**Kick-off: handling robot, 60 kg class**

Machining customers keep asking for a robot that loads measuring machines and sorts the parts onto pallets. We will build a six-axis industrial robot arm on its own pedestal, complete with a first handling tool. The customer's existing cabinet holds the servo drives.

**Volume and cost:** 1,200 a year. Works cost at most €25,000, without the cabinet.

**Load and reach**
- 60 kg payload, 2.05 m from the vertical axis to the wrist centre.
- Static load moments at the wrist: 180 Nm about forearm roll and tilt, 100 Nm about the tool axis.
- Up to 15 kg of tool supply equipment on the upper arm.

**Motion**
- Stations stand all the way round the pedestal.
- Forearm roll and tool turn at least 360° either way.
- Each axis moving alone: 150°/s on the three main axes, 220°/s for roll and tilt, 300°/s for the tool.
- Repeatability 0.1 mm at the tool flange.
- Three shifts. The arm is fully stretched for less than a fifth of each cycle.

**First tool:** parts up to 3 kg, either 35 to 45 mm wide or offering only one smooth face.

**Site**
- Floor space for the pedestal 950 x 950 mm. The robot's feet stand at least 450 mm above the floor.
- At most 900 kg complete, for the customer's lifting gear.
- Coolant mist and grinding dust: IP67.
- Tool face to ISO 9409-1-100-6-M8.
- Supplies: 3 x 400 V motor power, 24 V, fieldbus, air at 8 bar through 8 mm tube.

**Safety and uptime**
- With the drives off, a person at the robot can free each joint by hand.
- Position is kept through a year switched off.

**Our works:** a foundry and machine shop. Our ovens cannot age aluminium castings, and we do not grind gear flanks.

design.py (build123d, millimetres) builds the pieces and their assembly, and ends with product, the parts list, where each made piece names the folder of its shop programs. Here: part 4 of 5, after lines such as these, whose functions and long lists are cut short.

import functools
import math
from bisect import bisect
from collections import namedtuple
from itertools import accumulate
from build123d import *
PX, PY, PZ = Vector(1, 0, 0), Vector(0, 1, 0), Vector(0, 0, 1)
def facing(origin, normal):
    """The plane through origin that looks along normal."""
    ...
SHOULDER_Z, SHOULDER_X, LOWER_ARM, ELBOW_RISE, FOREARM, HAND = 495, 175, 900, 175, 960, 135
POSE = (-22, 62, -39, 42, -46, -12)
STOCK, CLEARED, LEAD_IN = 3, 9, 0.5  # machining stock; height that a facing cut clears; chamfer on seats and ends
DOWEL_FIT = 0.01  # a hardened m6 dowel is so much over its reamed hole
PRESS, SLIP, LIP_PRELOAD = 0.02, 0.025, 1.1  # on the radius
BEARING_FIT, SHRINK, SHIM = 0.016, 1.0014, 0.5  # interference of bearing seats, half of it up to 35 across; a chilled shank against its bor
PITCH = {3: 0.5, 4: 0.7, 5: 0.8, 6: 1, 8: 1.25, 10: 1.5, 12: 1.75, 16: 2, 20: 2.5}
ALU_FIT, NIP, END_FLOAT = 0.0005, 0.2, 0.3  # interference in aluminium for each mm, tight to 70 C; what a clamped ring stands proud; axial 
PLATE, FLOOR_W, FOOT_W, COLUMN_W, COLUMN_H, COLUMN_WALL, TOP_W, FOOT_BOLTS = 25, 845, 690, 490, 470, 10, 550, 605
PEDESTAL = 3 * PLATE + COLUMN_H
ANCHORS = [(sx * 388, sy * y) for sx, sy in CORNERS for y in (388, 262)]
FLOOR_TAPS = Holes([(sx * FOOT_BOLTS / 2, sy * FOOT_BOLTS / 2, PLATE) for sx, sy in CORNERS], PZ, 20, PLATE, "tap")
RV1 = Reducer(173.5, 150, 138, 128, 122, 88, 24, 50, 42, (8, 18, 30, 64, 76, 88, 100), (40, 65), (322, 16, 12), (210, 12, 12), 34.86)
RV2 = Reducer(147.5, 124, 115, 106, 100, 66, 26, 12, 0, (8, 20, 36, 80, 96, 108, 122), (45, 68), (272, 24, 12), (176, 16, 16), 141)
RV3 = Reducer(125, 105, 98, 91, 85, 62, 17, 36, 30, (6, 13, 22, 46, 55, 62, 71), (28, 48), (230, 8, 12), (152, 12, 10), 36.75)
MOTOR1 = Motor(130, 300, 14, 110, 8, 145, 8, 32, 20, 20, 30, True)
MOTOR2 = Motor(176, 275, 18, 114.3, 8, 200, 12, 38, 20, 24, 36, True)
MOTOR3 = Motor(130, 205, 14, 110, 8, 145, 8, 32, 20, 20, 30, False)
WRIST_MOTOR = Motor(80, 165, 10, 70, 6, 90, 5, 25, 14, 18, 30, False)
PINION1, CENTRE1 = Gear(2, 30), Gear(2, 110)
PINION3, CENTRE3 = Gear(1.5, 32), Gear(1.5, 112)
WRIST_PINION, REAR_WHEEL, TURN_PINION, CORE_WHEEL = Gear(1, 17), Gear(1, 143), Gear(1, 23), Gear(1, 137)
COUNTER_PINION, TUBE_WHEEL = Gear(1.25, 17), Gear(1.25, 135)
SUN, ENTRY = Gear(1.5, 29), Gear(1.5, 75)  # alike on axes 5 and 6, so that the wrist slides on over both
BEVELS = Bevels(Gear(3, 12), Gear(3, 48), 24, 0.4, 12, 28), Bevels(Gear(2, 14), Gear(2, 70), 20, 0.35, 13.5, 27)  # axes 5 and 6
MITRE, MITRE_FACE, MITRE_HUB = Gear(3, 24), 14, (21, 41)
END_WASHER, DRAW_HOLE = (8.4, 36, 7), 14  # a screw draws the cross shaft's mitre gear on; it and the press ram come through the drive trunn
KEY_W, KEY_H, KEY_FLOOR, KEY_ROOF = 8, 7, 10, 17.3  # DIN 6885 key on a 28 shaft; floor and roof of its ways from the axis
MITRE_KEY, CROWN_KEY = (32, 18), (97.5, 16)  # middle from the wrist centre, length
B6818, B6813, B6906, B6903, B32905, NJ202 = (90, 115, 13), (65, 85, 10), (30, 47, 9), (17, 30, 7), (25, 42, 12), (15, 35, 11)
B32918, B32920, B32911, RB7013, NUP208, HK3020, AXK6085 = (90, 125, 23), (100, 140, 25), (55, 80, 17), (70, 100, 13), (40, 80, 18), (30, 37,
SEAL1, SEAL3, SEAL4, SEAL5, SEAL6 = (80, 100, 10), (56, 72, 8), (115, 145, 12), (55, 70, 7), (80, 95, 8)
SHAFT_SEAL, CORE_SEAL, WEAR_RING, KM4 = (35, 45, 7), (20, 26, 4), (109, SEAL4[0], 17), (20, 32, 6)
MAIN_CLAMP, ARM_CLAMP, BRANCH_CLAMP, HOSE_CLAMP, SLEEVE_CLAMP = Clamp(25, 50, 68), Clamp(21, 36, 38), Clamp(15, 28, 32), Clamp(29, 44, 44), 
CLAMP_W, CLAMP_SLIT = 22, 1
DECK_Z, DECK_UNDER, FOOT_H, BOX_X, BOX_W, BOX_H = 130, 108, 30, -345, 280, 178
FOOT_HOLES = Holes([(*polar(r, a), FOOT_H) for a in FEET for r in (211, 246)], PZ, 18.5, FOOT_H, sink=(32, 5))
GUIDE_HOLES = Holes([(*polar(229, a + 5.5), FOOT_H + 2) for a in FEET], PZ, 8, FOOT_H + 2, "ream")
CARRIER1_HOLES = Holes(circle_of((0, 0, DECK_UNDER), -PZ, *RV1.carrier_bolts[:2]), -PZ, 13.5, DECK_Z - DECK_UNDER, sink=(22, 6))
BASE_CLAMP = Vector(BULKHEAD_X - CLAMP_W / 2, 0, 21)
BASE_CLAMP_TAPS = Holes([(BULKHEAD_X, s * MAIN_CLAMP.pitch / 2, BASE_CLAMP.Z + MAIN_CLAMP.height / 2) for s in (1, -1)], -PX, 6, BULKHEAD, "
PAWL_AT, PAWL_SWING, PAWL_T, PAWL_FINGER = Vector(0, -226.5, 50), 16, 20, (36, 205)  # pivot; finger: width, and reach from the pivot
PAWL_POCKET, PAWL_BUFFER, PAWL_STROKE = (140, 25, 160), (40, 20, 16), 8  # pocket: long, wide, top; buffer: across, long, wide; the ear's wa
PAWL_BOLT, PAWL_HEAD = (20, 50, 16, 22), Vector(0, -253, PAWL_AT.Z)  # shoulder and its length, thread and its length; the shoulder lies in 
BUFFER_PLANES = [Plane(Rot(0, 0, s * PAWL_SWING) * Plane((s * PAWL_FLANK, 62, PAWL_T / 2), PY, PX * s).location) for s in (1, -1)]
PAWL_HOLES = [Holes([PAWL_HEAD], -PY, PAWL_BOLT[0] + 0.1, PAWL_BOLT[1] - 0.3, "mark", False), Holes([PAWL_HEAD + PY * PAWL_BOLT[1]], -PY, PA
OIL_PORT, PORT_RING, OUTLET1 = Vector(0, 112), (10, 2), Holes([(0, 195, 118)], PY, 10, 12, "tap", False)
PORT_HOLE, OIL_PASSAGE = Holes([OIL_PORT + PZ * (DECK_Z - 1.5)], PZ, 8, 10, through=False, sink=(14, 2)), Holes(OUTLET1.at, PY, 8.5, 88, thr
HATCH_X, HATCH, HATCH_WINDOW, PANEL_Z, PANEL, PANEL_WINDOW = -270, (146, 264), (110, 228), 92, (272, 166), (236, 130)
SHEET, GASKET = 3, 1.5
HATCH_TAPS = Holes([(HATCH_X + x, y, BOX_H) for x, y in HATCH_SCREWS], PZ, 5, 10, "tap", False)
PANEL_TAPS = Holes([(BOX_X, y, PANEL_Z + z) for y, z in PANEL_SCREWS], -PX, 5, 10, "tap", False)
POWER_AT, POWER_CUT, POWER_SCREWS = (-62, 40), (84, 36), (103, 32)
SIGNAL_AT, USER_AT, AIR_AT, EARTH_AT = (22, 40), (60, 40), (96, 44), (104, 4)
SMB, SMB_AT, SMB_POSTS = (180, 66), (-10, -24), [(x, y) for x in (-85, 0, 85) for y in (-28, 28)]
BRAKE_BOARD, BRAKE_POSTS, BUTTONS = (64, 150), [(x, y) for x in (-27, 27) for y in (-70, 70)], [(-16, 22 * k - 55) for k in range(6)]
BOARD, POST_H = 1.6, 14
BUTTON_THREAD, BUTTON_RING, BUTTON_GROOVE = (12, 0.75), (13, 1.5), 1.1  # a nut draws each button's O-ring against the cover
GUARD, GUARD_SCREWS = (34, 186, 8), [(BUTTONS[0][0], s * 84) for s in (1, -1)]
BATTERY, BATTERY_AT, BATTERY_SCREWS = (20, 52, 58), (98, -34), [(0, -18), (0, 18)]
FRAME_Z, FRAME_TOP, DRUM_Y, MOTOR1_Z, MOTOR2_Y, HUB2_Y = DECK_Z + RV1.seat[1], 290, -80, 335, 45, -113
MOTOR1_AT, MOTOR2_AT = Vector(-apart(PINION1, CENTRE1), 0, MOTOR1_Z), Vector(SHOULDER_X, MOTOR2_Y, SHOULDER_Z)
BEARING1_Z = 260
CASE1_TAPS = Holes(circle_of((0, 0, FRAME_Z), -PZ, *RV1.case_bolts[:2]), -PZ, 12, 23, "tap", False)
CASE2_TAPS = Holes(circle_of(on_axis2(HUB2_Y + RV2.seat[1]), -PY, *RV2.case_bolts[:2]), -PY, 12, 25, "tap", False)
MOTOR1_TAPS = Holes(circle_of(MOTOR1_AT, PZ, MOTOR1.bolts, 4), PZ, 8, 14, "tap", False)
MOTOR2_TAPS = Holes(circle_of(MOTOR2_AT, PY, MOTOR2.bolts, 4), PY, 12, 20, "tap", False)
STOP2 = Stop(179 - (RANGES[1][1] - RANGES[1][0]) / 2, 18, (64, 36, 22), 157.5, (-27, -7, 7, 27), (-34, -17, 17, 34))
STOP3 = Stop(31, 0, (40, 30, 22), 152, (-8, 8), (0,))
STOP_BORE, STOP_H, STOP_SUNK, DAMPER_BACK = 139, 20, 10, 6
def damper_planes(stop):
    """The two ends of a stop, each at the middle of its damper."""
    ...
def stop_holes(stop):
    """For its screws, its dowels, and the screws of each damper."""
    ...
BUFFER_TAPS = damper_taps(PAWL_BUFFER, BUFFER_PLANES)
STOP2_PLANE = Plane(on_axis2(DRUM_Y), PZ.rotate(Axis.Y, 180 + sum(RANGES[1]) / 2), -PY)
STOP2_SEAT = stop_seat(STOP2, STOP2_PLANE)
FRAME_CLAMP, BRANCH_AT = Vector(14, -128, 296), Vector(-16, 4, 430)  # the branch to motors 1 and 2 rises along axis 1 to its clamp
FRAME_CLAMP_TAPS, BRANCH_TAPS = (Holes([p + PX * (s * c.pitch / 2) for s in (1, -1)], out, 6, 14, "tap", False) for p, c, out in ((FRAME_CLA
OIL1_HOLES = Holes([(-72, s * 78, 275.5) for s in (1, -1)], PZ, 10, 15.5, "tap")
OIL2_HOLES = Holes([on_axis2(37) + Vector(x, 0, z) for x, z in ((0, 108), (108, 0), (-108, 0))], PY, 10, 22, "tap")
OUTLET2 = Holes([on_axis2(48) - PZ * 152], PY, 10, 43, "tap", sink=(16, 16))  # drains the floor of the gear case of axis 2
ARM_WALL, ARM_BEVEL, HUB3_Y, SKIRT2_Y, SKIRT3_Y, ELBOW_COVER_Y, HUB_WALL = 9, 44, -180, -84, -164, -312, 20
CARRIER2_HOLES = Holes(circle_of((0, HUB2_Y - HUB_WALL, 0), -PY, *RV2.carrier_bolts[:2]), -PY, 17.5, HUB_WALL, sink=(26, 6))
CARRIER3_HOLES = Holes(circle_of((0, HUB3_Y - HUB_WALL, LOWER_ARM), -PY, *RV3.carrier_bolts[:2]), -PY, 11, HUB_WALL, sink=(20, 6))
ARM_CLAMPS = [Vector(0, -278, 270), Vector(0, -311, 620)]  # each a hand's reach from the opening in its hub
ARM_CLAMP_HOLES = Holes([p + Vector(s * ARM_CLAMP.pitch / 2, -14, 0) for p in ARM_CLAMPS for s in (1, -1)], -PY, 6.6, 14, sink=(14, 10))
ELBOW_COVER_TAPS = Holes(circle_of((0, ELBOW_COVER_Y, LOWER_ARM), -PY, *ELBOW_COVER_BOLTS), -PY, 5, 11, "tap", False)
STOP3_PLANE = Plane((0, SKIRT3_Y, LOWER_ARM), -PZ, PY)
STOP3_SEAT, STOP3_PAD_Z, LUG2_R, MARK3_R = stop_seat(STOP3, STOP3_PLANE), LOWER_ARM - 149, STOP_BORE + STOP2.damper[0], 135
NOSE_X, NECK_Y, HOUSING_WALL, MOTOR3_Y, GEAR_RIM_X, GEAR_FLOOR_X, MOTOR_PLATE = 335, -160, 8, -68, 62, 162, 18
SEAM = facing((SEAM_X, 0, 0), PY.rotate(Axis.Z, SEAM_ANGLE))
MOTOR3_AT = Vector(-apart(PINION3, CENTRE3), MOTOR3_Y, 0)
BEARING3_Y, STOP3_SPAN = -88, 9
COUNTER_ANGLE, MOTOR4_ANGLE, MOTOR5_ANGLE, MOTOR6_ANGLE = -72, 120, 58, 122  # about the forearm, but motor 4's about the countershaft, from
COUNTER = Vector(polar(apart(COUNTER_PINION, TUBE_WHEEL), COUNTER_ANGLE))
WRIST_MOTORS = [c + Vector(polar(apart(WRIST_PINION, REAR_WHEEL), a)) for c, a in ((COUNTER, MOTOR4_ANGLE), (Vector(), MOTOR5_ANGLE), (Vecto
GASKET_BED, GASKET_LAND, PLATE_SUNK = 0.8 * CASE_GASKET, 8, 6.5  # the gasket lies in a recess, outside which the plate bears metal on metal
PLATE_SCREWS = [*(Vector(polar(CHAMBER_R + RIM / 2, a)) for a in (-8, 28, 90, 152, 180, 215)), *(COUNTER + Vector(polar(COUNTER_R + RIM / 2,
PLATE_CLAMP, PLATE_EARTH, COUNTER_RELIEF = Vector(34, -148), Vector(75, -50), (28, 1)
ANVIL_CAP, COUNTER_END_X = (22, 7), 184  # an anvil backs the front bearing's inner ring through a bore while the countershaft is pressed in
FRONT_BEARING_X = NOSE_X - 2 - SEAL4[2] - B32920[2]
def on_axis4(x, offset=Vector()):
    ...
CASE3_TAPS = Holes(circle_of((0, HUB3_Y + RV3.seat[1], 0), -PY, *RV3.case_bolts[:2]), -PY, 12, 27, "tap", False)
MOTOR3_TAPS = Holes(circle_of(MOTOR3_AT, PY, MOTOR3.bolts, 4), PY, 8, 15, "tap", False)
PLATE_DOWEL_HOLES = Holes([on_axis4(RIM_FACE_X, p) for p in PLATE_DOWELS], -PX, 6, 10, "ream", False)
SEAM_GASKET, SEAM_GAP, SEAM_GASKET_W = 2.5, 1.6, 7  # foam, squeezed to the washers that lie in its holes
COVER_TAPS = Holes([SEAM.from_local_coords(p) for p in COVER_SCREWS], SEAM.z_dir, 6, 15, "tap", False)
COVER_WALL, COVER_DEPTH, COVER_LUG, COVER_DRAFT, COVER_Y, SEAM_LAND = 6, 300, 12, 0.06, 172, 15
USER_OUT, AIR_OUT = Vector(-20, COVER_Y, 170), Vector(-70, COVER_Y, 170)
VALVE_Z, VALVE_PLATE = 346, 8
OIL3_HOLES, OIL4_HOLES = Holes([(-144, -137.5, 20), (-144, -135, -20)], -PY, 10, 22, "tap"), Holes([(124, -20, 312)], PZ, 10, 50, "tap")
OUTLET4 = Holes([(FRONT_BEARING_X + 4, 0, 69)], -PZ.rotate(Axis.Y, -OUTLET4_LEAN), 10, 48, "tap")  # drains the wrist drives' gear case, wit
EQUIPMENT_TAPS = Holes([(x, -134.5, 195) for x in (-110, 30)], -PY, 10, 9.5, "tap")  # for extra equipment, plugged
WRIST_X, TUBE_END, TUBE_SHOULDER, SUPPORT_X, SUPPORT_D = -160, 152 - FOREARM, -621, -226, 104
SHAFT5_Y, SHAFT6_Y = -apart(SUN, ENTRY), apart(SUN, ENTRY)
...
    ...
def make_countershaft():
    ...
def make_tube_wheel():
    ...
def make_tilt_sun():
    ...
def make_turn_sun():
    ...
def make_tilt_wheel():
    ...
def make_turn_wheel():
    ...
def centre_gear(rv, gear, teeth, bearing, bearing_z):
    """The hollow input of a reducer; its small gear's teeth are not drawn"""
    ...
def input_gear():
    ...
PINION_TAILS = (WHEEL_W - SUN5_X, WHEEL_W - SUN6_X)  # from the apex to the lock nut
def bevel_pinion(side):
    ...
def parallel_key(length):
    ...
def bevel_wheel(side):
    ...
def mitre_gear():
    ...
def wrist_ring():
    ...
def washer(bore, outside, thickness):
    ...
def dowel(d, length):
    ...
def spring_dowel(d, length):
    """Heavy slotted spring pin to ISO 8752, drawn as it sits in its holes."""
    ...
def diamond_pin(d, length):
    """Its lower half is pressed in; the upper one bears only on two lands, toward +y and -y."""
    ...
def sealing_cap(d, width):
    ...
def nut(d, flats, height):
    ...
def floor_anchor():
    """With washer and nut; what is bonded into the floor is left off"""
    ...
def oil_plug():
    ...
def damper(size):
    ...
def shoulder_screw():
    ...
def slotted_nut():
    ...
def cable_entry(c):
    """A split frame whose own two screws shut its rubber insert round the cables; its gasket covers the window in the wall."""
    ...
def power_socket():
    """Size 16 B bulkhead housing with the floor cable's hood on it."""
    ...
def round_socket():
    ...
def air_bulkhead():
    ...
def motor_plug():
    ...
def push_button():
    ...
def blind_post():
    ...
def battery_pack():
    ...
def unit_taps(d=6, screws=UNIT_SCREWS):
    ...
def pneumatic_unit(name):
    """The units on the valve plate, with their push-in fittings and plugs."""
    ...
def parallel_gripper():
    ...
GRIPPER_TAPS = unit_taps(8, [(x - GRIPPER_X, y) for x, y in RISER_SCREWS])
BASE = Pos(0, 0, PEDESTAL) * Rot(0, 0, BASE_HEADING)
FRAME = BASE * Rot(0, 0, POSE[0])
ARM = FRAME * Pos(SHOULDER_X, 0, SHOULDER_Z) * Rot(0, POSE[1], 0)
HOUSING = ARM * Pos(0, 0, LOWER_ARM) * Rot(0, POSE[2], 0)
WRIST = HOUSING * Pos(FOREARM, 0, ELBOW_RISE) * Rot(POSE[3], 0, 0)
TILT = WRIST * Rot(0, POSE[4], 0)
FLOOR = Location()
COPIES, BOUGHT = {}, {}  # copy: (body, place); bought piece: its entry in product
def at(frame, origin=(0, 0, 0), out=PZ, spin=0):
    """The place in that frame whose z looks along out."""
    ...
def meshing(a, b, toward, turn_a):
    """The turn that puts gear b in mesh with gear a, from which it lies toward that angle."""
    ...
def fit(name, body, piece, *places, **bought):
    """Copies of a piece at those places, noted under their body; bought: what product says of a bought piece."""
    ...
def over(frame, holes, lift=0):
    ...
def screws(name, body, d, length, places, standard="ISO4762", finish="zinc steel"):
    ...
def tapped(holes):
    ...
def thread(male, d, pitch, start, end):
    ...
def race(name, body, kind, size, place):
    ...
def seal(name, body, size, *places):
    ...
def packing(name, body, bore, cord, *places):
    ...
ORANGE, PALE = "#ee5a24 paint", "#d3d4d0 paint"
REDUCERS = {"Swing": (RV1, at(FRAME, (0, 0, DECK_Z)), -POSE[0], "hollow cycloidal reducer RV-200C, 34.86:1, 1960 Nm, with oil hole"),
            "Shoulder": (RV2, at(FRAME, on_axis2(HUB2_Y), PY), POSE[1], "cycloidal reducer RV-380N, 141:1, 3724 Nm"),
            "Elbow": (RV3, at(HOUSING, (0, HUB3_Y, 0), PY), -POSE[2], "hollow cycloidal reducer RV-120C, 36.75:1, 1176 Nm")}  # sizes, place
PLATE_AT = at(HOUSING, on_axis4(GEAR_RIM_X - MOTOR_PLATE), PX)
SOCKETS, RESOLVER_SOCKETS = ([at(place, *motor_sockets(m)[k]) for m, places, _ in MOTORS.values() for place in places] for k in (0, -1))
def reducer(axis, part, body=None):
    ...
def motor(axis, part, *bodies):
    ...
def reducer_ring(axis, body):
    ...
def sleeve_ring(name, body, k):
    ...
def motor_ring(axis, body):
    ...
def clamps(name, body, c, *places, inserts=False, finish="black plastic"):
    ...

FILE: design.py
def plugs(name, body, *places):
    return fit(name, body, oil_plug(), *places, bought="socket oil plug M10 with thread sealant", material="steel C45", finish="zinc steel", threads=thread(True, 10, PITCH[10], 0, -9))


def diamond(name, body, frame, holes, *spigot):
    """The pin in the second of two dowel holes, or beside a spigot, with its lands square to the line between the two."""
    first, second = (Vector(p) for p in [*spigot, *holes.at])
    line, length = facing(second, holes.out).to_local_coords(first), 2 * holes.depth
    place = at(frame, second - holes.out * holes.depth, holes.out, math.degrees(math.atan2(line.Y, line.X)))
    return fit(name, body, diamond_pin(holes.d, length), place, bought=f"diamond locating pin {holes.d} x {length}, shank p6, hardened and ground", material="tool steel O1", finish="steel")


def dampers(name, body, size, planes, place):
    return fit(name, body, damper(size), *(place * plane.location for plane in planes),
               bought="polyurethane block buffer {} x {} x {} on a steel back".format(*size), finish="black plastic", grams=round(0.068 * size[0] * size[2]))


def on_dampers(taps, place):
    return [spot for holes in taps for spot in over(place, holes, DAMPER_BACK)]


def posts(name, *places):
    return fit(name, "base", blind_post(), *places, bought=f"blind clinch standoff M3 x {POST_H}", material="steel C45", finish="zinc steel", threads=thread(False, 3, PITCH[3], POST_H, POST_H / 2))


def sockets(name, body, *places, kind="M23 panel socket, 12 pins"):
    return fit(name, body, round_socket(), *places, bought=kind, finish="nickel", grams=55, threads=thread(True, 20, 1.5, 0, -14))


def bulkheads(name, body, *places):
    return fit(name, body, air_bulkhead(), *places, bought="push-in bulkhead fitting for 8 mm tube", finish="nickel", grams=25, threads=thread(True, 14, 1, 0, -18))


def lock_nuts(name, body, d, pitch, *places):
    return fit(name, body, nut(d, d + 4, 4), *places, bought=f"lock nut M{d}x{pitch}", material="brass C360", finish="nickel", threads=thread(False, d, pitch, 4, 0))


def units(name, kind, finish, grams):
    return fit(name, "housing", pneumatic_unit(name), *(at(VALVES, (*p, VALVE_PLATE)) for p in UNITS[name][0]), bought=kind, finish=finish, grams=grams, threads=tapped(unit_taps()))


def bevels(name, body, piece, place, kind, **more):
    return fit(name, body, piece, place, bought=kind + ", hardened and lapped", material="case-hardening steel 16MnCr5", finish="steel", **more)


def keys(name, body, shaft, key):
    return fit(name, body, parallel_key(key[1]), *(at(shaft, (s * KEY_FLOOR, 0, key[0]), PX * s) for s in (1, -1)), bought=f"parallel key DIN 6885 A {KEY_W}x{KEY_H}x{key[1]}", material="steel C45", finish="steel")


def thrust_race(name, body, y):
    """A washer and its share of the needles."""
    return fit(name, body, washer(*AXK6085[:2], AXK6085[2] / 2 - 0.01), at(WRIST, PY * y, PY), bought="needle thrust bearing AXK6085 with two washers", material="bearing steel 100Cr6", finish="steel")


def pinion_shaft(name, body, side, turn):
    gear, tail = BEVELS[side].pinion, PINION_TAILS[side]
    return bevels(name, body, bevel_pinion(side), at(SHAFTS[side], out=-PZ, spin=BEVEL_RATIOS[side] * turn + 180 / gear.teeth),
                  "bevel pinion shaft module {}, {} teeth".format(*gear), threads=thread(True, KM4[0], 1, tail - 2, tail + KM4[2] + 1))


def nuts(name, body, d, *places):
    return fit(name, body, nut(d, *{4: (7, 3.2), 5: (8, 4.7)}[d]), *places, bought=f"ISO4032 M{d}")


def cheek(frame, side, s, spin=0):
    return at(frame, in_cheek(side, s), CHEEKS[side][0], spin)


def spots(frame, points, z, out=PZ):
    return [at(frame, (*tuple(p)[:2], z), out) for p in points]


SLEEVES = at(BASE, (0, 0, DECK_UNDER - STOCK)), at(ARM, (0, HUB3_Y - HUB_WALL - 5, LOWER_ARM), PY)
SQUEEZED = 0.8 * GASKET
PANEL_AT = at(BASE, (BOX_X - SQUEEZED - SHEET, 0, PANEL_Z), PX)
HATCH_AT = at(BASE, (HATCH_X, 0, BOX_H + SQUEEZED))
SMB_PLACE, BRAKE_PLACE = at(PANEL_AT, (*SMB_AT, POST_H)), at(HATCH_AT, (0, 0, SHEET - POST_H), -PZ)
VALVES = at(HOUSING, (0, 0, VALVE_Z))
FLANGE = at(TILT, out=PX, spin=POSE[5])
TOOL = at(FLANGE, (0, 0, HAND + ADAPTER_L))
GRIPPER = at(TOOL, (GRIPPER_X, 0, GRIPPER_PLATE + RISER[2]))
JAWS = [at(GRIPPER, (s * JAW_X, 0, GRIPPER_BODY[2]), PZ, 90 - 90 * s) for s in (1, -1)]
CLAMPS = {"base": at(BASE, BASE_CLAMP, PZ, 90), "frame": at(FRAME, FRAME_CLAMP), "branch": at(FRAME, BRANCH_AT, PY), "arm low": at(ARM, ARM_CLAMPS[0], PY), "arm high": at(ARM, ARM_CLAMPS[1], PY),
          "housing": at(PLATE_AT, PLATE_CLAMP, -PZ, 90), "valves": at(VALVES, PLATE_HOSE_CLAMP + PZ * VALVE_PLATE, PZ, PLATE_HOSE_ANGLE - 90), "forearm": WRIST * HOSE_PAD.location,
          "tool": at(TOOL, (TOOL_CLAMP_X, 0, GRIPPER_PLATE))}
CENTRE1_TEETH, CENTRE3_TEETH = (106, 126), (75, 89)
COUNTER_TURN = meshing(TUBE_WHEEL, COUNTER_PINION, COUNTER_ANGLE, POSE[3])
BEVEL_RATIOS = [pair.wheel.teeth / pair.pinion.teeth for pair in BEVELS]
PAWL = at(BASE, PAWL_AT + PY * (PAWL_T / 2), -PY, PAWL_SWING)
STOPS = FRAME * STOP2_PLANE.location, ARM * STOP3_PLANE.location
SUPPORT = at(WRIST, PX * SUPPORT_X, PX)
CUP_FACE = at(TOOL, (CUP_PLATE_X + CUP_PLATE[2] / 2, 0, GRIPPER_PLATE), -PX, 180)
CUP_PLACES = spots(CUP_FACE * Rot(0, 0, 180), [(x, -y) for x, y in CUPS], CUP_PLATE[2])
CROSS_TURN = 180 / MITRE.teeth - POSE[5]
CROSS = at(TILT, out=PY, spin=CROSS_TURN)
SHAFTS, PINION_BODIES = [at(WRIST, (0, y, 0), PX) for y in (SHAFT5_Y, SHAFT6_Y)], ("tilt bevel", "turn bevel")

if __name__ == "__main__":
    assembly = Compound(children=[
        *fit("Floor plate", "base", make_floor_plate(), FLOOR),  # Floor plate
        *fit("Floor anchor", "base", floor_anchor(), *spots(FLOOR, ANCHORS, PLATE), bought="bonded anchor M20 with nut and washer", material="steel C45", finish="zinc steel"),  # Floor anchor
        *fit("Pedestal foot", "base", make_pedestal_foot(), Pos(0, 0, PLATE)),  # Pedestal foot
        *fit("Pedestal wall", "base", make_pedestal_wall(), *(at(Rot(0, 0, 90 * k), (COLUMN_W / 2 - COLUMN_WALL, COLUMN_WALL / 2, 2 * PLATE + COLUMN_H / 2), PX) for k in range(4))),  # Pedestal wall
        *fit("Pedestal top", "base", make_pedestal_top(), Pos(0, 0, PEDESTAL - PLATE)),  # Pedestal top
        *fit("Pedestal washer", "base", washer(21, 37, 3), *over(FLOOR, FLOOR_TAPS, PLATE), bought="ISO7089 M20"),  # Pedestal washer
        *screws("Pedestal bolt", "base", 20, 50, over(FLOOR, FLOOR_TAPS, PLATE + 3), "ISO4017"),  # Pedestal bolt
        *fit("Guide pin", "base", dowel(8, 32), *spots(BASE, GUIDE_HOLES.at[1:], -15), bought="ISO2338 8x32"),  # Guide pin
        *fit("Base", "base", make_base(), BASE),  # Base
        *fit("Foot washer", "base", washer(17, 30, 3), *over(BASE, FOOT_HOLES), bought="ISO7089 M16"),  # Foot washer
        *screws("Foot bolt", "base", 16, 55, over(BASE, FOOT_HOLES, 3)),  # Foot bolt
        *fit("Base sleeve", "base", make_base_sleeve(), SLEEVES[0]),  # Base sleeve
        *sleeve_ring("Base sleeve O-ring", "base", 0),  # Base sleeve O-ring
        *packing("Oil port O-ring", "base", *PORT_RING, *over(BASE, PORT_HOLE, 0.75)),  # Oil port O-ring
        *plugs("Base oil plug", "base", *over(BASE, OUTLET1)),  # Base oil plug
        *fit("Base clamp", "base", cable_entry(MAIN_CLAMP), CLAMPS["base"], bought="split cable entry frame IP67 with strain relief and gasket", material="PA6-GF30", finish="black plastic"),  # Base clamp
        *screws("Base clamp screw", "base", 6, 35, over(BASE, BASE_CLAMP_TAPS, CLAMP_W)),  # Base clamp screw
        *fit("Stop pawl", "pawl", make_stop_pawl(), PAWL),  # Stop pawl
        *dampers("Pawl buffer", "pawl", PAWL_BUFFER, BUFFER_PLANES, PAWL),  # Pawl buffer
        *screws("Pawl buffer screw", "pawl", 6, 16, on_dampers(BUFFER_TAPS, PAWL)),  # Pawl buffer screw
        *fit("Pawl bolt", "base", shoulder_screw(), *over(BASE, PAWL_HOLES[1]), bought="shoulder screw ISO 7379 20 x 50, M16, 12.9", material="alloy steel 42CrMo4", finish="blackened steel", threads=thread(True, PAWL_BOLT[2], PITCH[PAWL_BOLT[2]], 0, -PAWL_BOLT[3])),  # Pawl bolt
        *fit("Plate gasket", "base", make_plate_gasket(), at(PANEL_AT, (0, 0, SHEET))),  # Plate gasket
        *fit("Connector plate", "base", make_connector_plate(), PANEL_AT),  # Connector plate
        *screws("Connector plate screw", "base", 5, 12, over(BASE, PANEL_TAPS, SQUEEZED + SHEET), "ISO7380"),  # Connector plate screw
        *fit("Power socket", "base", power_socket(), at(PANEL_AT, POWER_AT, -PZ), bought="heavy-duty connector 16 B, modular, 8 pins 40 A and 24 pins 16 A, 500 V, with hood", finish="black paint", grams=520),  # Power socket
        *screws("Power socket screw", "base", 4, 12, spots(PANEL_AT, POWER_HOLES, -5, -PZ)),  # Power socket screw
        *nuts("Power socket nut", "base", 4, *spots(PANEL_AT, POWER_HOLES, SHEET)),  # Power socket nut
        *sockets("Base socket", "base", *spots(PANEL_AT, (SIGNAL_AT, USER_AT), 0, -PZ)),  # Base socket
        *lock_nuts("Base socket nut", "base", 20, 1.5, *spots(PANEL_AT, (SIGNAL_AT, USER_AT), SHEET)),  # Base socket nut
        *bulkheads("Air inlet", "base", at(PANEL_AT, AIR_AT, -PZ)),  # Air inlet
        *lock_nuts("Air inlet nut", "base", 14, 1, at(PANEL_AT, (*AIR_AT, SHEET))),  # Air inlet nut
        *screws("Earth screw", "base", 5, 10, spots(PANEL_AT, [EARTH_AT], SHEET), "ISO7380"),  # Earth screw
        *nuts("Earth nut", "base", 5, *spots(PANEL_AT, [EARTH_AT], 0, -PZ)),  # Earth nut
        *posts("Board post", *spots(PANEL_AT, on_panel(SMB_AT, SMB_POSTS), 0)),  # Board post
        *fit("Measuring board", "base", make_measuring_board(), SMB_PLACE),  # Measuring board
        *screws("Board screw", "base", 3, 6, spots(SMB_PLACE, SMB_POSTS, BOARD)),  # Board screw
        *fit("Battery", "base", battery_pack(), at(PANEL_AT, (*BATTERY_AT, SHEET)), bought="primary lithium battery pack 3.6 V 7.2 Ah with protection and lead", finish="blue plastic", grams=75, threads=tapped(unit_taps(4, BATTERY_SCREWS))),  # Battery
        *screws("Battery screw", "base", 4, 10, spots(PANEL_AT, on_panel(BATTERY_AT, BATTERY_SCREWS), 0, -PZ)),  # Battery screw
        *fit("Cover gasket", "base", make_cover_gasket(), at(HATCH_AT, (0, 0, -GASKET))),  # Cover gasket
        *fit("Base cover", "base", make_base_cover(), HATCH_AT),  # Base cover

        *screws("Base cover screw", "base", 5, 12, over(BASE, HATCH_TAPS, SQUEEZED + SHEET), "ISO7380"),  # Base cover screw
        *posts("Brake post", *spots(HATCH_AT, BRAKE_POSTS, SHEET, -PZ)),  # Brake post
        *fit("Brake board", "base", make_brake_board(), BRAKE_PLACE),  # Brake board
        *fit("Brake button", "base", push_button(), *spots(HATCH_AT, BUTTONS, SHEET - POST_H), bought="panel push button 12 mm IP67 with board pins, 24 V 3 A", finish="black plastic", grams=6, threads=thread(True, *BUTTON_THREAD, POST_H - SHEET, POST_H + 3.5)),  # Brake button
        *packing("Button O-ring", "base", *BUTTON_RING, *spots(HATCH_AT, BUTTONS, -BUTTON_GROOVE / 2)),  # Button O-ring
        *fit("Button nut", "base", nut(BUTTON_THREAD[0], 14, 3), *spots(HATCH_AT, BUTTONS, SHEET), bought="panel nut M12x0.75", material="brass C360", finish="nickel", threads=thread(False, *BUTTON_THREAD, 3, 0)),  # Button nut
        *screws("Brake board screw", "base", 3, 6, spots(BRAKE_PLACE, BRAKE_POSTS, BOARD)),  # Brake board screw
        *fit("Button guard", "base", make_button_guard(), at(HATCH_AT, PZ * SHEET)),  # Button guard
        *screws("Guard screw", "base", 5, 20, spots(HATCH_AT, GUARD_SCREWS, SHEET + GUARD[2]), "ISO7380"),  # Guard screw
        *fit("Guard seal", "base", washer(5.2, 10, 1), *spots(HATCH_AT, GUARD_SCREWS, 0, -PZ), bought="bonded sealing washer M5", material="steel C45", finish="zinc steel"),  # Guard seal
        *nuts("Guard nut", "base", 5, *spots(HATCH_AT, GUARD_SCREWS, -1, -PZ)),  # Guard nut

        *reducer("Swing", "case", "frame"),  # Swing reducer case
        *reducer("Swing", "carrier", "base"),  # Swing reducer carrier
        *reducer("Swing", "bearing", "frame"),  # Swing reducer bearing
        *reducer("Swing", "seal", "frame"),  # Swing reducer seal
        *reducer("Swing", "crank"),  # Swing reducer crank
        *reducer("Swing", "disc"),  # Swing reducer disc
        *fit("Swing centre gear", "swing input", centre_gear(RV1, CENTRE1, CENTRE1_TEETH, B6818, BEARING1_Z - DECK_Z), REDUCERS["Swing"][1], **BOUGHT["Swing reducer disc"]),  # Swing centre gear
        *reducer_ring("Swing", "frame"),  # Swing reducer O-ring
        *screws("Swing carrier screw", "base", 12, 40, over(BASE, CARRIER1_HOLES)),  # Swing carrier screw
        *screws("Swing case screw", "frame", 12, 45, over(FRAME, CASE1_TAPS, RV1.seat[1] - RV1.seat[0])),  # Swing case screw
        *race("Swing gear bearing inner", "swing input", "ball bearing 6818", B6818, at(FRAME, (0, 0, BEARING1_Z))),  # Swing gear bearing inner
        *race("Swing gear bearing outer", "frame", "ball bearing 6818", B6818, at(FRAME, (0, 0, BEARING1_Z))),  # Swing gear bearing outer
        *seal("Base sleeve seal", "frame", SEAL1, at(FRAME, (0, 0, FRAME_TOP - 1), -PZ)),  # Base sleeve seal
        *fit("Frame", "frame", make_frame(), FRAME),  # Frame
        *plugs("Frame oil plug", "frame", *over(FRAME, OIL1_HOLES), *over(FRAME, OIL2_HOLES), *over(FRAME, OUTLET2)),  # Frame oil plug
        *motor("Swing", "case", "frame"),  # Swing motor case
        *motor("Swing", "stator", "frame"),  # Swing motor stator
        *motor("Swing", "brake", "frame"),  # Swing motor brake
        *motor("Swing", "resolver", "frame"),  # Swing motor resolver
        *motor("Swing", "rotor", "swing rotor"),  # Swing motor rotor
        *motor_ring("Swing", "frame"),  # Swing motor O-ring
        *fit("Swing pinion", "swing rotor", make_swing_pinion(), at(FRAME, MOTOR1_AT - PZ * MOTOR1.shaft_l, -PZ, -meshing(CENTRE1, PINION1, 180, 0))),  # Swing pinion
        *screws("Swing motor screw", "frame", 8, 25, over(FRAME, MOTOR1_TAPS, MOTOR1.flange), finish=ORANGE),  # Swing motor screw
        *clamps("Frame clamp", "frame", ARM_CLAMP, CLAMPS["frame"]),  # Frame clamp
        *screws("Frame clamp screw", "frame", 6, 45, over(FRAME, FRAME_CLAMP_TAPS, ARM_CLAMP.height)),  # Frame clamp screw
        *clamps("Branch clamp", "frame", BRANCH_CLAMP, CLAMPS["branch"], finish=ORANGE),  # Branch clamp
        *screws("Branch clamp screw", "frame", 6, 40, over(FRAME, BRANCH_TAPS, BRANCH_CLAMP.height), finish=ORANGE),  # Branch clamp screw

        *reducer("Shoulder", "case", "frame"),  # Shoulder reducer case
        *reducer("Shoulder", "carrier", "lower arm"),  # Shoulder reducer carrier
        *reducer("Shoulder", "bearing", "frame"),  # Shoulder reducer bearing
        *reducer("Shoulder", "seal", "frame"),  # Shoulder reducer seal
        *reducer("Shoulder", "crank"),  # Shoulder reducer crank
        *reducer("Shoulder", "disc"),  # Shoulder reducer disc
        *fit("Shoulder input gear", "shoulder rotor", input_gear(), REDUCERS["Shoulder"][1], **BOUGHT["Shoulder reducer disc"]),  # Shoulder input gear
        *reducer_ring("Shoulder", "frame"),  # Shoulder reducer O-ring
        *screws("Shoulder case screw", "frame", 12, 45, over(FRAME, CASE2_TAPS, RV2.seat[1] - RV2.seat[0]), finish=ORANGE),  # Shoulder case screw
        *motor("Shoulder", "case", "frame"),  # Shoulder motor case
        *motor("Shoulder", "stator", "frame"),  # Shoulder motor stator
        *motor("Shoulder", "brake", "frame"),  # Shoulder motor brake
        *motor("Shoulder", "resolver", "frame"),  # Shoulder motor resolver
        *motor("Shoulder", "rotor", "shoulder rotor"),  # Shoulder motor rotor
        *motor_ring("Shoulder", "frame"),  # Shoulder motor O-ring
        *screws("Shoulder motor screw", "frame", 12, 35, over(FRAME, MOTOR2_TAPS, MOTOR2.flange), finish=ORANGE),  # Shoulder motor screw
        *fit("Motor plug", "frame", motor_plug(), *SOCKETS[:2], bought="M23 hybrid plug 630 V 30 A IP67, 15 pins, with screened signal insert", finish=ORANGE, grams=95, threads=thread(False, 23, 1, -10, 0)),  # Motor plug
        *dampers("Shoulder damper", "frame", STOP2.damper, damper_planes(STOP2), STOPS[0]),  # Shoulder damper
        *screws("Shoulder damper screw", "frame", 6, 16, on_dampers(stop_holes(STOP2)[2:], STOPS[0])),  # Shoulder damper screw
        *fit("Shoulder stop", "frame", make_shoulder_stop(), STOPS[0]),  # Shoulder stop
        *fit("Shoulder stop dowel", "frame", dowel(10 + DOWEL_FIT, 30), *over(FRAME, STOP2_SEAT[1], -15), bought="dowel pin ISO 8734 10 m6 x 30, hardened and ground", material="bearing steel 100Cr6", finish="steel"),  # Shoulder stop dowel
        *screws("Shoulder stop screw", "frame", 10, 25, over(FRAME, STOP2_SEAT[0], STOP_H - STOP_SUNK), finish=ORANGE),  # Shoulder stop screw
        *fit("Lower arm", "lower arm", make_lower_arm(), ARM),  # Lower arm
        *screws("Shoulder carrier screw", "lower arm", 16, 45, over(ARM, CARRIER2_HOLES)),  # Shoulder carrier screw
        *clamps("Arm clamp", "lower arm", ARM_CLAMP, CLAMPS["arm low"], CLAMPS["arm high"], inserts=True),  # Arm clamp
        *fit("Arm clamp seal", "lower arm", washer(6.2, 11, 1), *over(ARM, ARM_CLAMP_HOLES), bought="bonded sealing washer M6", material="steel C45", finish="zinc steel"),  # Arm clamp seal
        *screws("Arm clamp screw", "lower arm", 6, 45, over(ARM, ARM_CLAMP_HOLES, 1)),  # Arm clamp screw
        *dampers("Elbow damper", "lower arm", STOP3.damper, damper_planes(STOP3), STOPS[1]),  # Elbow damper
        *screws("Elbow damper screw", "lower arm", 6, 16, on_dampers(stop_holes(STOP3)[2:], STOPS[1])),  # Elbow damper screw
        *fit("Elbow stop", "lower arm", make_elbow_stop(), STOPS[1]),  # Elbow stop
        *fit("Elbow stop dowel", "lower arm", dowel(10, 30), *over(ARM, STOP3_SEAT[1], -15), bought="ISO2338 10x30"),  # Elbow stop dowel
        *screws("Elbow stop screw", "lower arm", 10, 25, over(ARM, STOP3_SEAT[0], STOP_H - STOP_SUNK), finish=ORANGE),  # Elbow stop screw
        *screws("Elbow carrier screw", "lower arm", 10, 35, over(ARM, CARRIER3_HOLES)),  # Elbow carrier screw
        *fit("Elbow sleeve", "lower arm", make_elbow_sleeve(), SLEEVES[1]),  # Elbow sleeve
        *sleeve_ring("Elbow sleeve O-ring", "lower arm", 1),  # Elbow sleeve O-ring
        *fit("Elbow gasket", "lower arm", make_elbow_gasket(), at(ARM, (0, ELBOW_COVER_Y + GASKET - SQUEEZED, LOWER_ARM), -PY)),  # Elbow gasket
        *fit("Elbow cover", "lower arm", make_elbow_cover(), at(ARM, (0, ELBOW_COVER_Y - SQUEEZED, LOWER_ARM), -PY)),  # Elbow cover
        *screws("Elbow cover screw", "lower arm", 5, 12, over(ARM, ELBOW_COVER_TAPS, SQUEEZED + SHEET), "ISO7380"),  # Elbow cover screw

        *reducer("Elbow", "case", "housing"),  # Elbow reducer case
        *reducer("Elbow", "carrier", "lower arm"),  # Elbow reducer carrier
        *reducer("Elbow", "bearing", "housing"),  # Elbow reducer bearing
        *reducer("Elbow", "seal", "housing"),  # Elbow reducer seal
        *reducer("Elbow", "crank"),  # Elbow reducer crank
        *reducer("Elbow", "disc"),  # Elbow reducer disc
        *fit("Elbow centre gear", "elbow input", centre_gear(RV3, CENTRE3, CENTRE3_TEETH, B6813, BEARING3_Y - HUB3_Y), REDUCERS["Elbow"][1], **BOUGHT["Elbow reducer disc"]),  # Elbow centre gear
        *reducer_ring("Elbow", "housing"),  # Elbow reducer O-ring
        *screws("Elbow case screw", "housing", 12, 45, over(HOUSING, CASE3_TAPS, RV3.seat[1] - RV3.seat[0])),  # Elbow case screw
        *race("Elbow gear bearing inner", "elbow input", "ball bearing 6813, clearance C5 for its tight seat", B6813, at(HOUSING, (0, BEARING3_Y, 0), PY)),  # Elbow gear bearing inner
        *race("Elbow gear bearing outer", "housing", "ball bearing 6813, clearance C5 for its tight seat", B6813, at(HOUSING, (0, BEARING3_Y, 0), PY)),  # Elbow gear bearing outer
        *seal("Elbow sleeve seal", "housing", SEAL3, at(HOUSING, (0, MOTOR3_Y - 1, 0), -PY)),  # Elbow sleeve seal
        *fit("Arm housing", "housing", make_arm_housing(), HOUSING),  # Arm housing
        *plugs("Housing oil plug", "housing", *over(HOUSING, OIL3_HOLES), *over(HOUSING, OIL4_HOLES), *over(HOUSING, OUTLET4)),  # Housing oil plug
        *plugs("Blanking plug", "housing", *over(HOUSING, EQUIPMENT_TAPS)),  # Blanking plug
        *motor("Elbow", "case", "housing"),  # Elbow motor case
        *motor("Elbow", "stator", "housing"),  # Elbow motor stator
        *motor("Elbow", "brake", "housing"),  # Elbow motor brake
        *motor("Elbow", "resolver", "housing"),  # Elbow motor resolver
        *motor("Elbow", "rotor", "elbow rotor"),  # Elbow motor rotor
        *motor_ring("Elbow", "housing"),  # Elbow motor O-ring
        *fit("Elbow pinion", "elbow rotor", make_elbow_pinion(), at(HOUSING, MOTOR3_AT - PY * MOTOR3.shaft_l, -PY, -meshing(CENTRE3, PINION3, 180, 0))),  # Elbow pinion
        *fit("Elbow motor washer", "housing", washer(8.4, 16, 1.6), *over(HOUSING, MOTOR3_TAPS, MOTOR3.flange), bought="ISO7089 M8"),  # Elbow motor washer
        *screws("Elbow motor screw", "housing", 8, 30, over(HOUSING, MOTOR3_TAPS, MOTOR3.flange + 1.6)),  # Elbow motor screw
        *fit("Seam gasket", "housing", make_seam_gasket(), HOUSING * SEAM.offset((SEAM_GAP - SEAM_GASKET) / 2).location),  # Seam gasket
        *fit("Seam washer", "housing", washer(6.4, 12, SEAM_GAP), *over(HOUSING, COVER_TAPS), bought="ISO7089 M6"),  # Seam washer
        *fit("Housing cover", "housing", make_housing_cover(), HOUSING * SEAM.location),  # Housing cover
        *screws("Housing cover screw", "housing", 6, 25, over(HOUSING, COVER_TAPS, COVER_LUG)),  # Housing cover screw
        *sockets("User socket", "housing", at(HOUSING, USER_OUT, PY), kind="sealed panel feed-through, M23 socket outside and M12 inside"),  # User socket
        *lock_nuts("User socket nut", "housing", 20, 1.5, at(HOUSING, USER_OUT - PY * COVER_WALL, -PY)),  # User socket nut
        *bulkheads("Air outlet", "housing", at(HOUSING, AIR_OUT, PY)),  # Air outlet
        *lock_nuts("Air outlet nut", "housing", 14, 1, at(HOUSING, AIR_OUT - PY * COVER_WALL, -PY)),  # Air outlet nut

        *fit("Gear case gasket", "housing", make_gear_case_gasket(), at(PLATE_AT, PZ * MOTOR_PLATE)),  # Gear case gasket
        *fit("Motor plate", "housing", make_motor_plate(), PLATE_AT),  # Motor plate
        *fit("Motor plate dowel", "housing", dowel(6, 20), over(HOUSING, PLATE_DOWEL_HOLES, -10)[0], bought="ISO2338 6x20"),  # Motor plate dowel
        *diamond("Motor plate diamond pin", "housing", HOUSING, PLATE_DOWEL_HOLES),  # Motor plate diamond pin
        *screws("Motor plate screw", "housing", 6, 25, spots(PLATE_AT, PLATE_SCREWS, PLATE_SUNK, -PZ)),  # Motor plate screw
        *screws("Arm earth screw", "housing", 5, 10, spots(PLATE_AT, [PLATE_EARTH], 0, -PZ), "ISO7380"),  # Arm earth screw
        *clamps("Housing clamp", "housing", ARM_CLAMP, CLAMPS["housing"]),  # Housing clamp
        *screws("Housing clamp screw", "housing", 6, 45, over(PLATE_AT, PLATE_CLAMP_TAPS, ARM_CLAMP.height)),  # Housing clamp screw
        *motor("Wrist", "case", "housing"),  # Wrist motor case
        *motor("Wrist", "stator", "housing"),  # Wrist motor stator
        *motor("Wrist", "brake", "housing"),  # Wrist motor brake
        *motor("Wrist", "resolver", "housing"),  # Wrist motor resolver
        *motor("Wrist", "rotor", "roll rotor", "tilt rotor", "turn rotor"),  # Wrist motor rotor
        *motor_ring("Wrist", "housing"),  # Wrist motor O-ring
        *screws("Wrist motor screw", "housing", 5, 20, over(PLATE_AT, WRIST_MOTOR_TAPS, WRIST_MOTOR.flange)),  # Wrist motor screw
        *fit("Roll pinion", "roll rotor", make_roll_pinion(), at(HOUSING, on_axis4(SHAFT_END_X, WRIST_MOTORS[0]), PX, meshing(REAR_WHEEL, WRIST_PINION, MOTOR4_ANGLE, 0))),  # Roll pinion
        *fit("Tilt pinion", "tilt rotor", make_tilt_pinion(), at(HOUSING, on_axis4(SHAFT_END_X, WRIST_MOTORS[1]), PX, meshing(REAR_WHEEL, WRIST_PINION, MOTOR5_ANGLE, 0))),  # Tilt pinion
        *fit("Turn pinion", "turn rotor", make_turn_pinion(), at(HOUSING, on_axis4(SHAFT_END_X, WRIST_MOTORS[2]), PX, meshing(CORE_WHEEL, TURN_PINION, MOTOR6_ANGLE, 0))),  # Turn pinion
        *fit("Countershaft", "countershaft", make_countershaft(), at(HOUSING, on_axis4(GEAR_RIM_X, COUNTER), PX, COUNTER_TURN)),  # Countershaft
        *fit("Rear wheel", "countershaft", make_rear_wheel(), at(HOUSING, on_axis4(REAR_WHEELS_X[0] + WHEEL_W, COUNTER), -PX)),  # Rear wheel
        *fit("Core wheel", "turn shaft", make_core_wheel(), at(HOUSING, on_axis4(REAR_WHEELS_X[2]), PX)),  # Core wheel
        *fit("Hollow wheel", "tilt shaft", make_hollow_wheel(), at(HOUSING, on_axis4(REAR_WHEELS_X[1]), PX)),  # Hollow wheel
        *race("Counter rear bearing inner", "countershaft", "cylindrical roller bearing NJ202", NJ202, at(HOUSING, on_axis4(GEAR_RIM_X, COUNTER), -PX)),  # Counter rear bearing inner
        *race("Counter rear bearing outer", "housing", "cylindrical roller bearing NJ202", NJ202, at(HOUSING, on_axis4(GEAR_RIM_X - END_FLOAT, COUNTER), -PX)),  # Counter rear bearing outer
        *race("Counter front bearing inner", "countershaft", "cylindrical roller bearing NJ202, clearance C3", NJ202, at(HOUSING, on_axis4(GEAR_FLOOR_X, COUNTER), PX)),  # Counter front bearing inner
        *race("Counter front bearing outer", "housing", "cylindrical roller bearing NJ202, clearance C3", NJ202, at(HOUSING, on_axis4(GEAR_FLOOR_X, COUNTER), PX)),  # Counter front bearing outer
        *fit("Counter cap", "housing", sealing_cap(*ANVIL_CAP), at(HOUSING, on_axis4(COUNTER_END_X, COUNTER), PX), bought="rubber-coated sealing cap VK {} x {} FKM".format(*ANVIL_CAP), material="rubber FKM", finish="black rubber"),  # Counter cap
        *race("Tube rear bearing inner", "forearm", "taper roller bearing 32918", B32918, at(HOUSING, on_axis4(GEAR_FLOOR_X), PX)),  # Tube rear bearing inner
        *race("Tube rear bearing outer", "housing", "taper roller bearing 32918", B32918, at(HOUSING, on_axis4(GEAR_FLOOR_X), PX)),  # Tube rear bearing outer
        *race("Tube front bearing inner", "forearm", "taper roller bearing 32920", B32920, at(HOUSING, on_axis4(FRONT_BEARING_X), PX)),  # Tube front bearing inner
        *race("Tube front bearing outer", "housing", "taper roller bearing 32920", B32920, at(HOUSING, on_axis4(FRONT_BEARING_X), PX)),  # Tube front bearing outer
        *seal("Tube seal", "housing", SEAL4, at(HOUSING, on_axis4(NOSE_X - 1), -PX)),  # Tube seal
        *fit("Forearm", "forearm", make_forearm(), WRIST),  # Forearm
        *fit("Seal ring", "forearm", make_seal_ring(), at(WRIST, PX * TUBE_SHOULDER, -PX)),  # Seal ring
        *fit("Tube shim", "forearm", make_tube_shim(), at(WRIST, PX * (GEAR_FLOOR_X - SHIM - FOREARM), PX)),  # Tube shim
        *fit("Tube wheel", "forearm", make_tube_wheel(), at(WRIST, (TUBE_WHEEL_X - FOREARM, 0, 0), PX)),  # Tube wheel
        *screws("Tube wheel screw", "forearm", 8, 35, over(WRIST, TUBE_TAPS, TUBE_WHEEL_HOLES.depth)),  # Tube wheel screw
        *fit("Shaft support", "forearm", make_shaft_support(), SUPPORT),  # Shaft support
        *race("Shaft rear bearing inner", "tilt shaft", "ball bearing 6906", B6906, at(WRIST, PX * (TUBE_WHEEL_X - SHAFT_CONE - FOREARM), PX)),  # Shaft rear bearing inner
        *race("Shaft rear bearing outer", "forearm", "ball bearing 6906", B6906, at(WRIST, PX * (TUBE_WHEEL_X - SHAFT_CONE - FOREARM), PX)),  # Shaft rear bearing outer
        *race("Shaft front bearing inner", "tilt shaft", "ball bearing 6906, clearance C3", B6906, at(SUPPORT, PZ * SHAFT_CONE)),  # Shaft front bearing inner
        *race("Shaft front bearing outer", "forearm", "ball bearing 6906, clearance C3", B6906, at(SUPPORT, PZ * SHAFT_CONE)),  # Shaft front bearing outer
        *fit("Outer shaft", "tilt shaft", make_outer_shaft(), at(HOUSING, on_axis4(REAR_WHEELS_X[1] + B6903[2]), PX)),  # Outer shaft
        *fit("Inner shaft", "turn shaft", make_inner_shaft(), at(HOUSING, on_axis4(REAR_WHEELS_X[2]), PX)),  # Inner shaft
        *seal("Shaft seal", "forearm", SHAFT_SEAL, at(WRIST, PX * (TUBE_END - 0.5), -PX), at(WRIST, PX * (SUPPORT_X - 8), PX)),  # Shaft seal
        *seal("Core seal", "tilt shaft", CORE_SEAL, at(HOUSING, on_axis4(REAR_WHEELS_X[1] + B6903[2] + 5), -PX), at(WRIST, PX * (SUN5_X - B6903[2] - 5), PX)),  # Core seal
        *race("Core rear bearing inner", "turn shaft", "BEARING 6903", B6903, at(HOUSING, on_axis4(REAR_WHEELS_X[1]), PX)),  # Core rear bearing inner
        *race("Core rear bearing outer", "tilt shaft", "BEARING 6903", B6903, at(HOUSING, on_axis4(REAR_WHEELS_X[1]), PX)),  # Core rear bearing outer
        *race("Core front bearing inner", "turn shaft", "BEARING 6903", B6903, at(WRIST, PX * SUN5_X, -PX)),  # Core front bearing inner
        *race("Core front bearing outer", "tilt shaft", "BEARING 6903", B6903, at(WRIST, PX * SUN5_X, -PX)),  # Core front bearing outer
        *fit("Tilt sun", "tilt shaft", make_tilt_sun(), at(WRIST, (SUN5_X, 0, 0), -PX)),  # Tilt sun
        *fit("Turn sun", "turn shaft", make_turn_sun(), at(WRIST, (SUN6_X, 0, 0), -PX)),  # Turn sun

        *fit("Wrist fork", "forearm", make_wrist_fork(), WRIST),  # Wrist fork
        *fit("Wrist O-ring", "forearm", wrist_ring(), at(WRIST, PX * (WRIST_X + WRIST_GROOVE[1] / 2), PX), bought="O-ring 232 x 2 FKM", material="rubber FKM", finish="black rubber"),  # Wrist O-ring
        *fit("Wrist dowel", "forearm", dowel(8, 20), over(WRIST, FOREARM_HOLES[1], -10)[0], bought="ISO2338 8x20"),  # Wrist dowel
        *diamond("Wrist diamond pin", "forearm", WRIST, FOREARM_HOLES[1]),  # Wrist diamond pin
        *fit("Wrist washer", "forearm", washer(10.5, 20, 2), *over(WRIST, FORK_BOLT_HOLES), bought="ISO7089 M10"),  # Wrist washer
        *screws("Wrist screw", "forearm", 10, 50, over(WRIST, FORK_BOLT_HOLES, 2), finish=ORANGE),  # Wrist screw
        *plugs("Wrist oil plug", "forearm", *(over(WRIST, holes)[0] for holes in OIL5_HOLES)),  # Wrist oil plug
        *plugs("Fork plug", "forearm", *(spot for holes in FORK_TAPS for spot in over(WRIST, holes, -1))),  # Fork plug
        *plugs("Hand oil plug", "tilt", *over(TILT, OIL6_HOLES)),  # Hand oil plug
        *pinion_shaft("Tilt bevel pinion", "tilt bevel", 0, POSE[4]),  # Tilt bevel pinion
        *pinion_shaft("Bevel pinion", "turn bevel", 1, -POSE[4] - CROSS_TURN),  # Bevel pinion
        *race("Tilt head bearing inner", "tilt bevel", "taper roller bearing 32905", B32905, at(SHAFTS[0], PZ * PINION_BEARINGS[0])),  # Tilt head bearing inner
        *race("Tilt head bearing outer", "forearm", "taper roller bearing 32905", B32905, at(SHAFTS[0], PZ * PINION_BEARINGS[0])),  # Tilt head bearing outer
        *race("Tilt tail bearing inner", "tilt bevel", "taper roller bearing 32905", B32905, at(SHAFTS[0], PZ * PINION_BEARINGS[1])),  # Tilt tail bearing inner
        *race("Tilt tail bearing outer", "forearm", "taper roller bearing 32905", B32905, at(SHAFTS[0], PZ * PINION_BEARINGS[1])),  # Tilt tail bearing outer
        *race("Turn head bearing inner", "turn bevel", "taper roller bearing 32905", B32905, at(SHAFTS[1], PZ * PINION_BEARINGS[0])),  # Turn head bearing inner
        *race("Turn head bearing outer", "forearm", "taper roller bearing 32905", B32905, at(SHAFTS[1], PZ * PINION_BEARINGS[0])),  # Turn head bearing outer
        *race("Turn tail bearing inner", "turn bevel", "taper roller bearing 32905", B32905, at(SHAFTS[1], PZ * PINION_BEARINGS[1])),  # Turn tail bearing inner
        *race("Turn tail bearing outer", "forearm", "taper roller bearing 32905", B32905, at(SHAFTS[1], PZ * PINION_BEARINGS[1])),  # Turn tail bearing outer
        *fit("Pinion sleeve", "forearm", make_pinion_sleeve(), *(at(s, PZ * WRIST_X) for s in SHAFTS)),  # Pinion sleeve
        *[c for s, body in zip(SHAFTS, PINION_BODIES) for c in fit("Bearing spacer", body, make_bearing_spacer(), at(s, PZ * (WRIST_X + B32905[2])))],  # Bearing spacer
        *[c for s, body, tail in zip(SHAFTS, PINION_BODIES, PINION_TAILS) for c in fit("Pinion nut", body, slotted_nut(), at(s, PZ * -tail, -PZ), bought="self-locking shaft nut M20x1", material="steel C45", finish="steel", threads=thread(False, KM4[0], 1, KM4[2], 0))],  # Pinion nut
        *fit("Bearing retainer", "forearm", make_bearing_retainer(), *(at(s, PZ * (WRIST_X - RETAINER)) for s in SHAFTS), at(SUPPORT, PZ * (SUPPORT_FACE + NIP))),  # Bearing retainer
        *screws("Retainer screw", "forearm", 5, 12, over(WRIST, RETAINER_TAPS, RETAINER), "ISO7380"),  # Retainer screw
        *screws("Support screw", "forearm", 5, 12, over(SUPPORT, SUPPORT_TAPS, NIP + RETAINER), "ISO7380"),  # Support screw
        *fit("Tilt wheel", "tilt bevel", make_tilt_wheel(), at(SHAFTS[0], PZ * (SUN5_X - WHEEL_W), PZ, meshing(SUN, ENTRY, 180, 0))),  # Tilt wheel
        *fit("Turn wheel", "turn bevel", make_turn_wheel(), at(SHAFTS[1], PZ * (SUN6_X - WHEEL_W), PZ, meshing(SUN, ENTRY, 0, 0))),  # Turn wheel
        *seal("Trunnion seal", "forearm", SEAL5, *(cheek(WRIST, k, CHEEK_IN + 0.3) for k in (0, 1))),  # Trunnion seal
        *race("Right cheek bearing inner", "tilt", "taper roller bearing 32911", B32911, cheek(WRIST, 0, CHEEK_BEARING)),  # Right cheek bearing inner
        *race("Right cheek bearing outer", "forearm", "taper roller bearing 32911", B32911, cheek(WRIST, 0, CHEEK_BEARING)),  # Right cheek bearing outer
        *race("Left cheek bearing inner", "tilt", "taper roller bearing 32911", B32911, cheek(WRIST, 1, CHEEK_BEARING)),  # Left cheek bearing inner
        *race("Left cheek bearing outer", "forearm", "taper roller bearing 32911", B32911, cheek(WRIST, 1, CHEEK_BEARING)),  # Left cheek bearing outer
        *fit("Tilt housing", "tilt", make_tilt_housing(), TILT),  # Tilt housing
        *fit("Drive trunnion", "tilt", make_drive_trunnion(), cheek(TILT, 0, TILT_SIDE - TRUNNION_SUNK)),  # Drive trunnion
        *fit("Hollow trunnion", "tilt", make_hollow_trunnion(), cheek(TILT, 1, TILT_SIDE - TRUNNION_SUNK)),  # Hollow trunnion
        *bevels("Tilt crown wheel", "tilt", bevel_wheel(0), cheek(TILT, 0, -SHAFT5_Y), "bevel wheel module 3, 48 teeth, with bolt and dowel holes"),  # Tilt crown wheel

        *screws("Crown wheel screw", "tilt", 10, 80, over(TILT, TRUNNION_TAPS[0], TRUNNION_L[0] + BEVELS[0].back - BEVELS[0].front)),  # Crown wheel screw
        # spigots centre the trunnion and the crown wheel; three spring pins at each give to the scatter of their holes, and back the screws' friction with 840 Nm
        *fit("Trunnion dowel", "tilt", spring_dowel(6, 16), *over(TILT, TILT_DOWELS, -8), **SPRING_DOWEL),  # Trunnion dowel
        *fit("Crown wheel dowel", "tilt", spring_dowel(6, 16), *over(TILT, TILT_DOWELS, TRUNNION_L[0] - 8), **SPRING_DOWEL),  # Crown wheel dowel
        *screws("Trunnion screw", "tilt", 5, 40, over(TILT, TRUNNION_TAPS[1], TRUNNION_HOLES[1][0].depth)),  # Trunnion screw
        *fit("Needle bearing", "tilt", lathe_piece(ring(HK3020[0] / 2 + SLIP, HK3020[1] / 2, 0, HK3020[2])), cheek(TILT, 1, TILT_SIDE - TRUNNION_SUNK), bought="needle roller bearing HK3020", material="bearing steel 100Cr6", finish="steel"),  # Needle bearing
        *fit("Cross shaft", "cross shaft", make_cross_shaft(), CROSS),  # Cross shaft
        *keys("Crown key", "cross shaft", CROSS, CROWN_KEY),  # Crown key
        *keys("Mitre key", "cross shaft", CROSS, MITRE_KEY),  # Mitre key
        *keys("Mitre key", "flange", FLANGE, MITRE_KEY),  # Mitre key
        *fit("Bevel shim", "tilt bevel", make_bevel_shim(), at(SHAFTS[0], PZ * (PINION_BEARINGS[0] + B32905[2]))),  # Bevel shim
        *fit("Bevel shim", "turn bevel", make_bevel_shim(), at(SHAFTS[1], PZ * (PINION_BEARINGS[0] + B32905[2]))),  # Bevel shim
        *fit("Bevel shim", "cross shaft", make_bevel_shim(), at(WRIST, PY * (CROSS_BEARING - SHIM), PY)),  # Bevel shim
        *fit("Crown shim", "tilt", make_crown_shim(), at(WRIST, PY * (THRUST_Y - SHIM), PY)),  # Crown shim
        *thrust_race("Thrust bearing outer", "tilt", THRUST_Y),  # Thrust bearing outer
        *thrust_race("Thrust bearing inner", "cross shaft", THRUST_Y + AXK6085[2] / 2 + 0.01),  # Thrust bearing inner
        *fit("Mitre shim", "flange", make_mitre_shim(), at(FLANGE, PZ * MITRE_HUB[1])),  # Mitre shim
        *fit("Mitre shim", "cross shaft", make_mitre_shim(), at(CROSS, PZ * MITRE_HUB[1])),  # Mitre shim
        *fit("End washer", "cross shaft", make_end_washer(), at(CROSS, PZ * MITRE_HUB[0], -PZ)),  # End washer
        *screws("Draw screw", "cross shaft", 8, 35, [at(CROSS, PZ * (MITRE_HUB[0] - END_WASHER[2]), -PZ)]),  # Draw screw
        *fit("Cheek shim", "tilt", make_cheek_shim(), *(cheek(TILT, k, CHEEK_BEARING + B32911[2]) for k in (0, 1))),  # Cheek shim
        *bevels("Turn crown wheel", "cross shaft", bevel_wheel(1), at(CROSS, PZ * SHAFT6_Y), "bevel wheel module 2, 70 teeth, with keyed hub and two M8 puller holes"),  # Turn crown wheel
        *race("Cross shaft bearing inner", "cross shaft", "taper roller bearing 32905", B32905, at(WRIST, PY * CROSS_BEARING, PY)),  # Cross shaft bearing inner
        *race("Cross shaft bearing outer", "forearm", "taper roller bearing 32905", B32905, at(WRIST, PY * CROSS_BEARING, PY)),  # Cross shaft bearing outer
        *bevels("Mitre gear", "cross shaft", mitre_gear(), CROSS, "mitre gear module 3, 24 teeth"),  # Mitre gear
        *bevels("Mitre gear", "flange", mitre_gear(), FLANGE, "mitre gear module 3, 24 teeth"),  # Mitre gear
        *fit("Tilt cover", "forearm", make_tilt_cover(), at(WRIST, PY * -CHEEK_OUT, -PY)),  # Tilt cover
        *fit("Turn cover", "forearm", make_turn_cover(), at(WRIST, PY * CHEEK_OUT, PY)),  # Turn cover
        *packing("Cheek O-ring", "forearm", 2 * COVER_GROOVE[0], 2, *(at(WRIST, out * (CHEEK_OUT + COVER_GROOVE[1] + COVER_GROOVE[2] / 2), out) for out, _ in CHEEKS)),  # Cheek O-ring
        *screws("Cheek screw", "forearm", 4, 14, over(WRIST, CHEEK_TAPS[0], 5) + over(WRIST, CHEEK_TAPS[1], 5), finish=ORANGE),  # Cheek screw
        *fit("Output shaft", "flange", make_output_shaft(), FLANGE),  # Output shaft
        *race("Mitre bearing inner", "flange", "cylindrical roller bearing NUP208", NUP208, at(TILT, PX * GEAR_SHOULDER, PX)),  # Mitre bearing inner
        *race("Mitre bearing outer", "tilt", "cylindrical roller bearing NUP208", NUP208, at(TILT, PX * GEAR_SHOULDER, PX)),  # Mitre bearing outer
        *race("Flange bearing inner", "flange", "crossed roller bearing RB7013", RB7013, at(TILT, PX * TILT_FACE, -PX)),  # Flange bearing inner
        *race("Flange bearing outer", "tilt", "crossed roller bearing RB7013", RB7013, at(TILT, PX * TILT_FACE, -PX)),  # Flange bearing outer
        *fit("Nose cap", "tilt", make_nose_cap(), at(TILT, PX * TILT_FACE, PX)),  # Nose cap
        *packing("Nose O-ring", "tilt", RB7013[1], WRIST_CORD, at(TILT, PX * (TILT_FACE - WRIST_GROOVE[1] / 2), PX)),  # Nose O-ring
        *screws("Nose cap screw", "tilt", 5, 16, over(TILT, CAP_TAPS, NIP + NOSE_CAP_HOLES.depth)),  # Nose cap screw
        *seal("Flange seal", "tilt", SEAL6, at(TILT, PX * (TILT_FACE + CAP), -PX)),  # Flange seal
        *fit("Tool flange", "flange", make_tool_flange(), FLANGE),  # Tool flange
        *screws("Flange screw", "flange", 8, 30, over(FLANGE, FLANGE_HOLES[0])),  # Flange screw

        *diamond("Tool dowel", "flange", FLANGE, FLANGE_HOLES[2], PZ * HAND),  # Tool dowel
        *fit("Tool adapter", "flange", make_tool_adapter(), at(FLANGE, PZ * HAND)),  # Tool adapter
        *screws("Adapter screw", "flange", 8, 25, over(FLANGE, FLANGE_HOLES[1], ADAPTER_HOLES[0].depth)),  # Adapter screw
        *fit("Gripper plate", "flange", make_gripper_plate(), TOOL),  # Gripper plate
        *screws("Gripper plate screw", "flange", 8, 25, spots(TOOL, GRIPPER_PLATE_SCREWS, GRIPPER_PLATE)),  # Gripper plate screw
        *fit("Gripper riser", "flange", make_gripper_riser(), at(TOOL, (RISER_X, 0, GRIPPER_PLATE))),  # Gripper riser
        *fit("Gripper", "flange", parallel_gripper(), GRIPPER, bought="parallel gripper with double-acting air cylinder, 12 mm a jaw, 300 N", finish="aluminium", grams=1300, threads=tapped(GRIPPER_TAPS)),  # Gripper
        *screws("Riser screw", "flange", 8, 90, spots(TOOL, RISER_SCREWS, 0, -PZ)),  # Riser screw
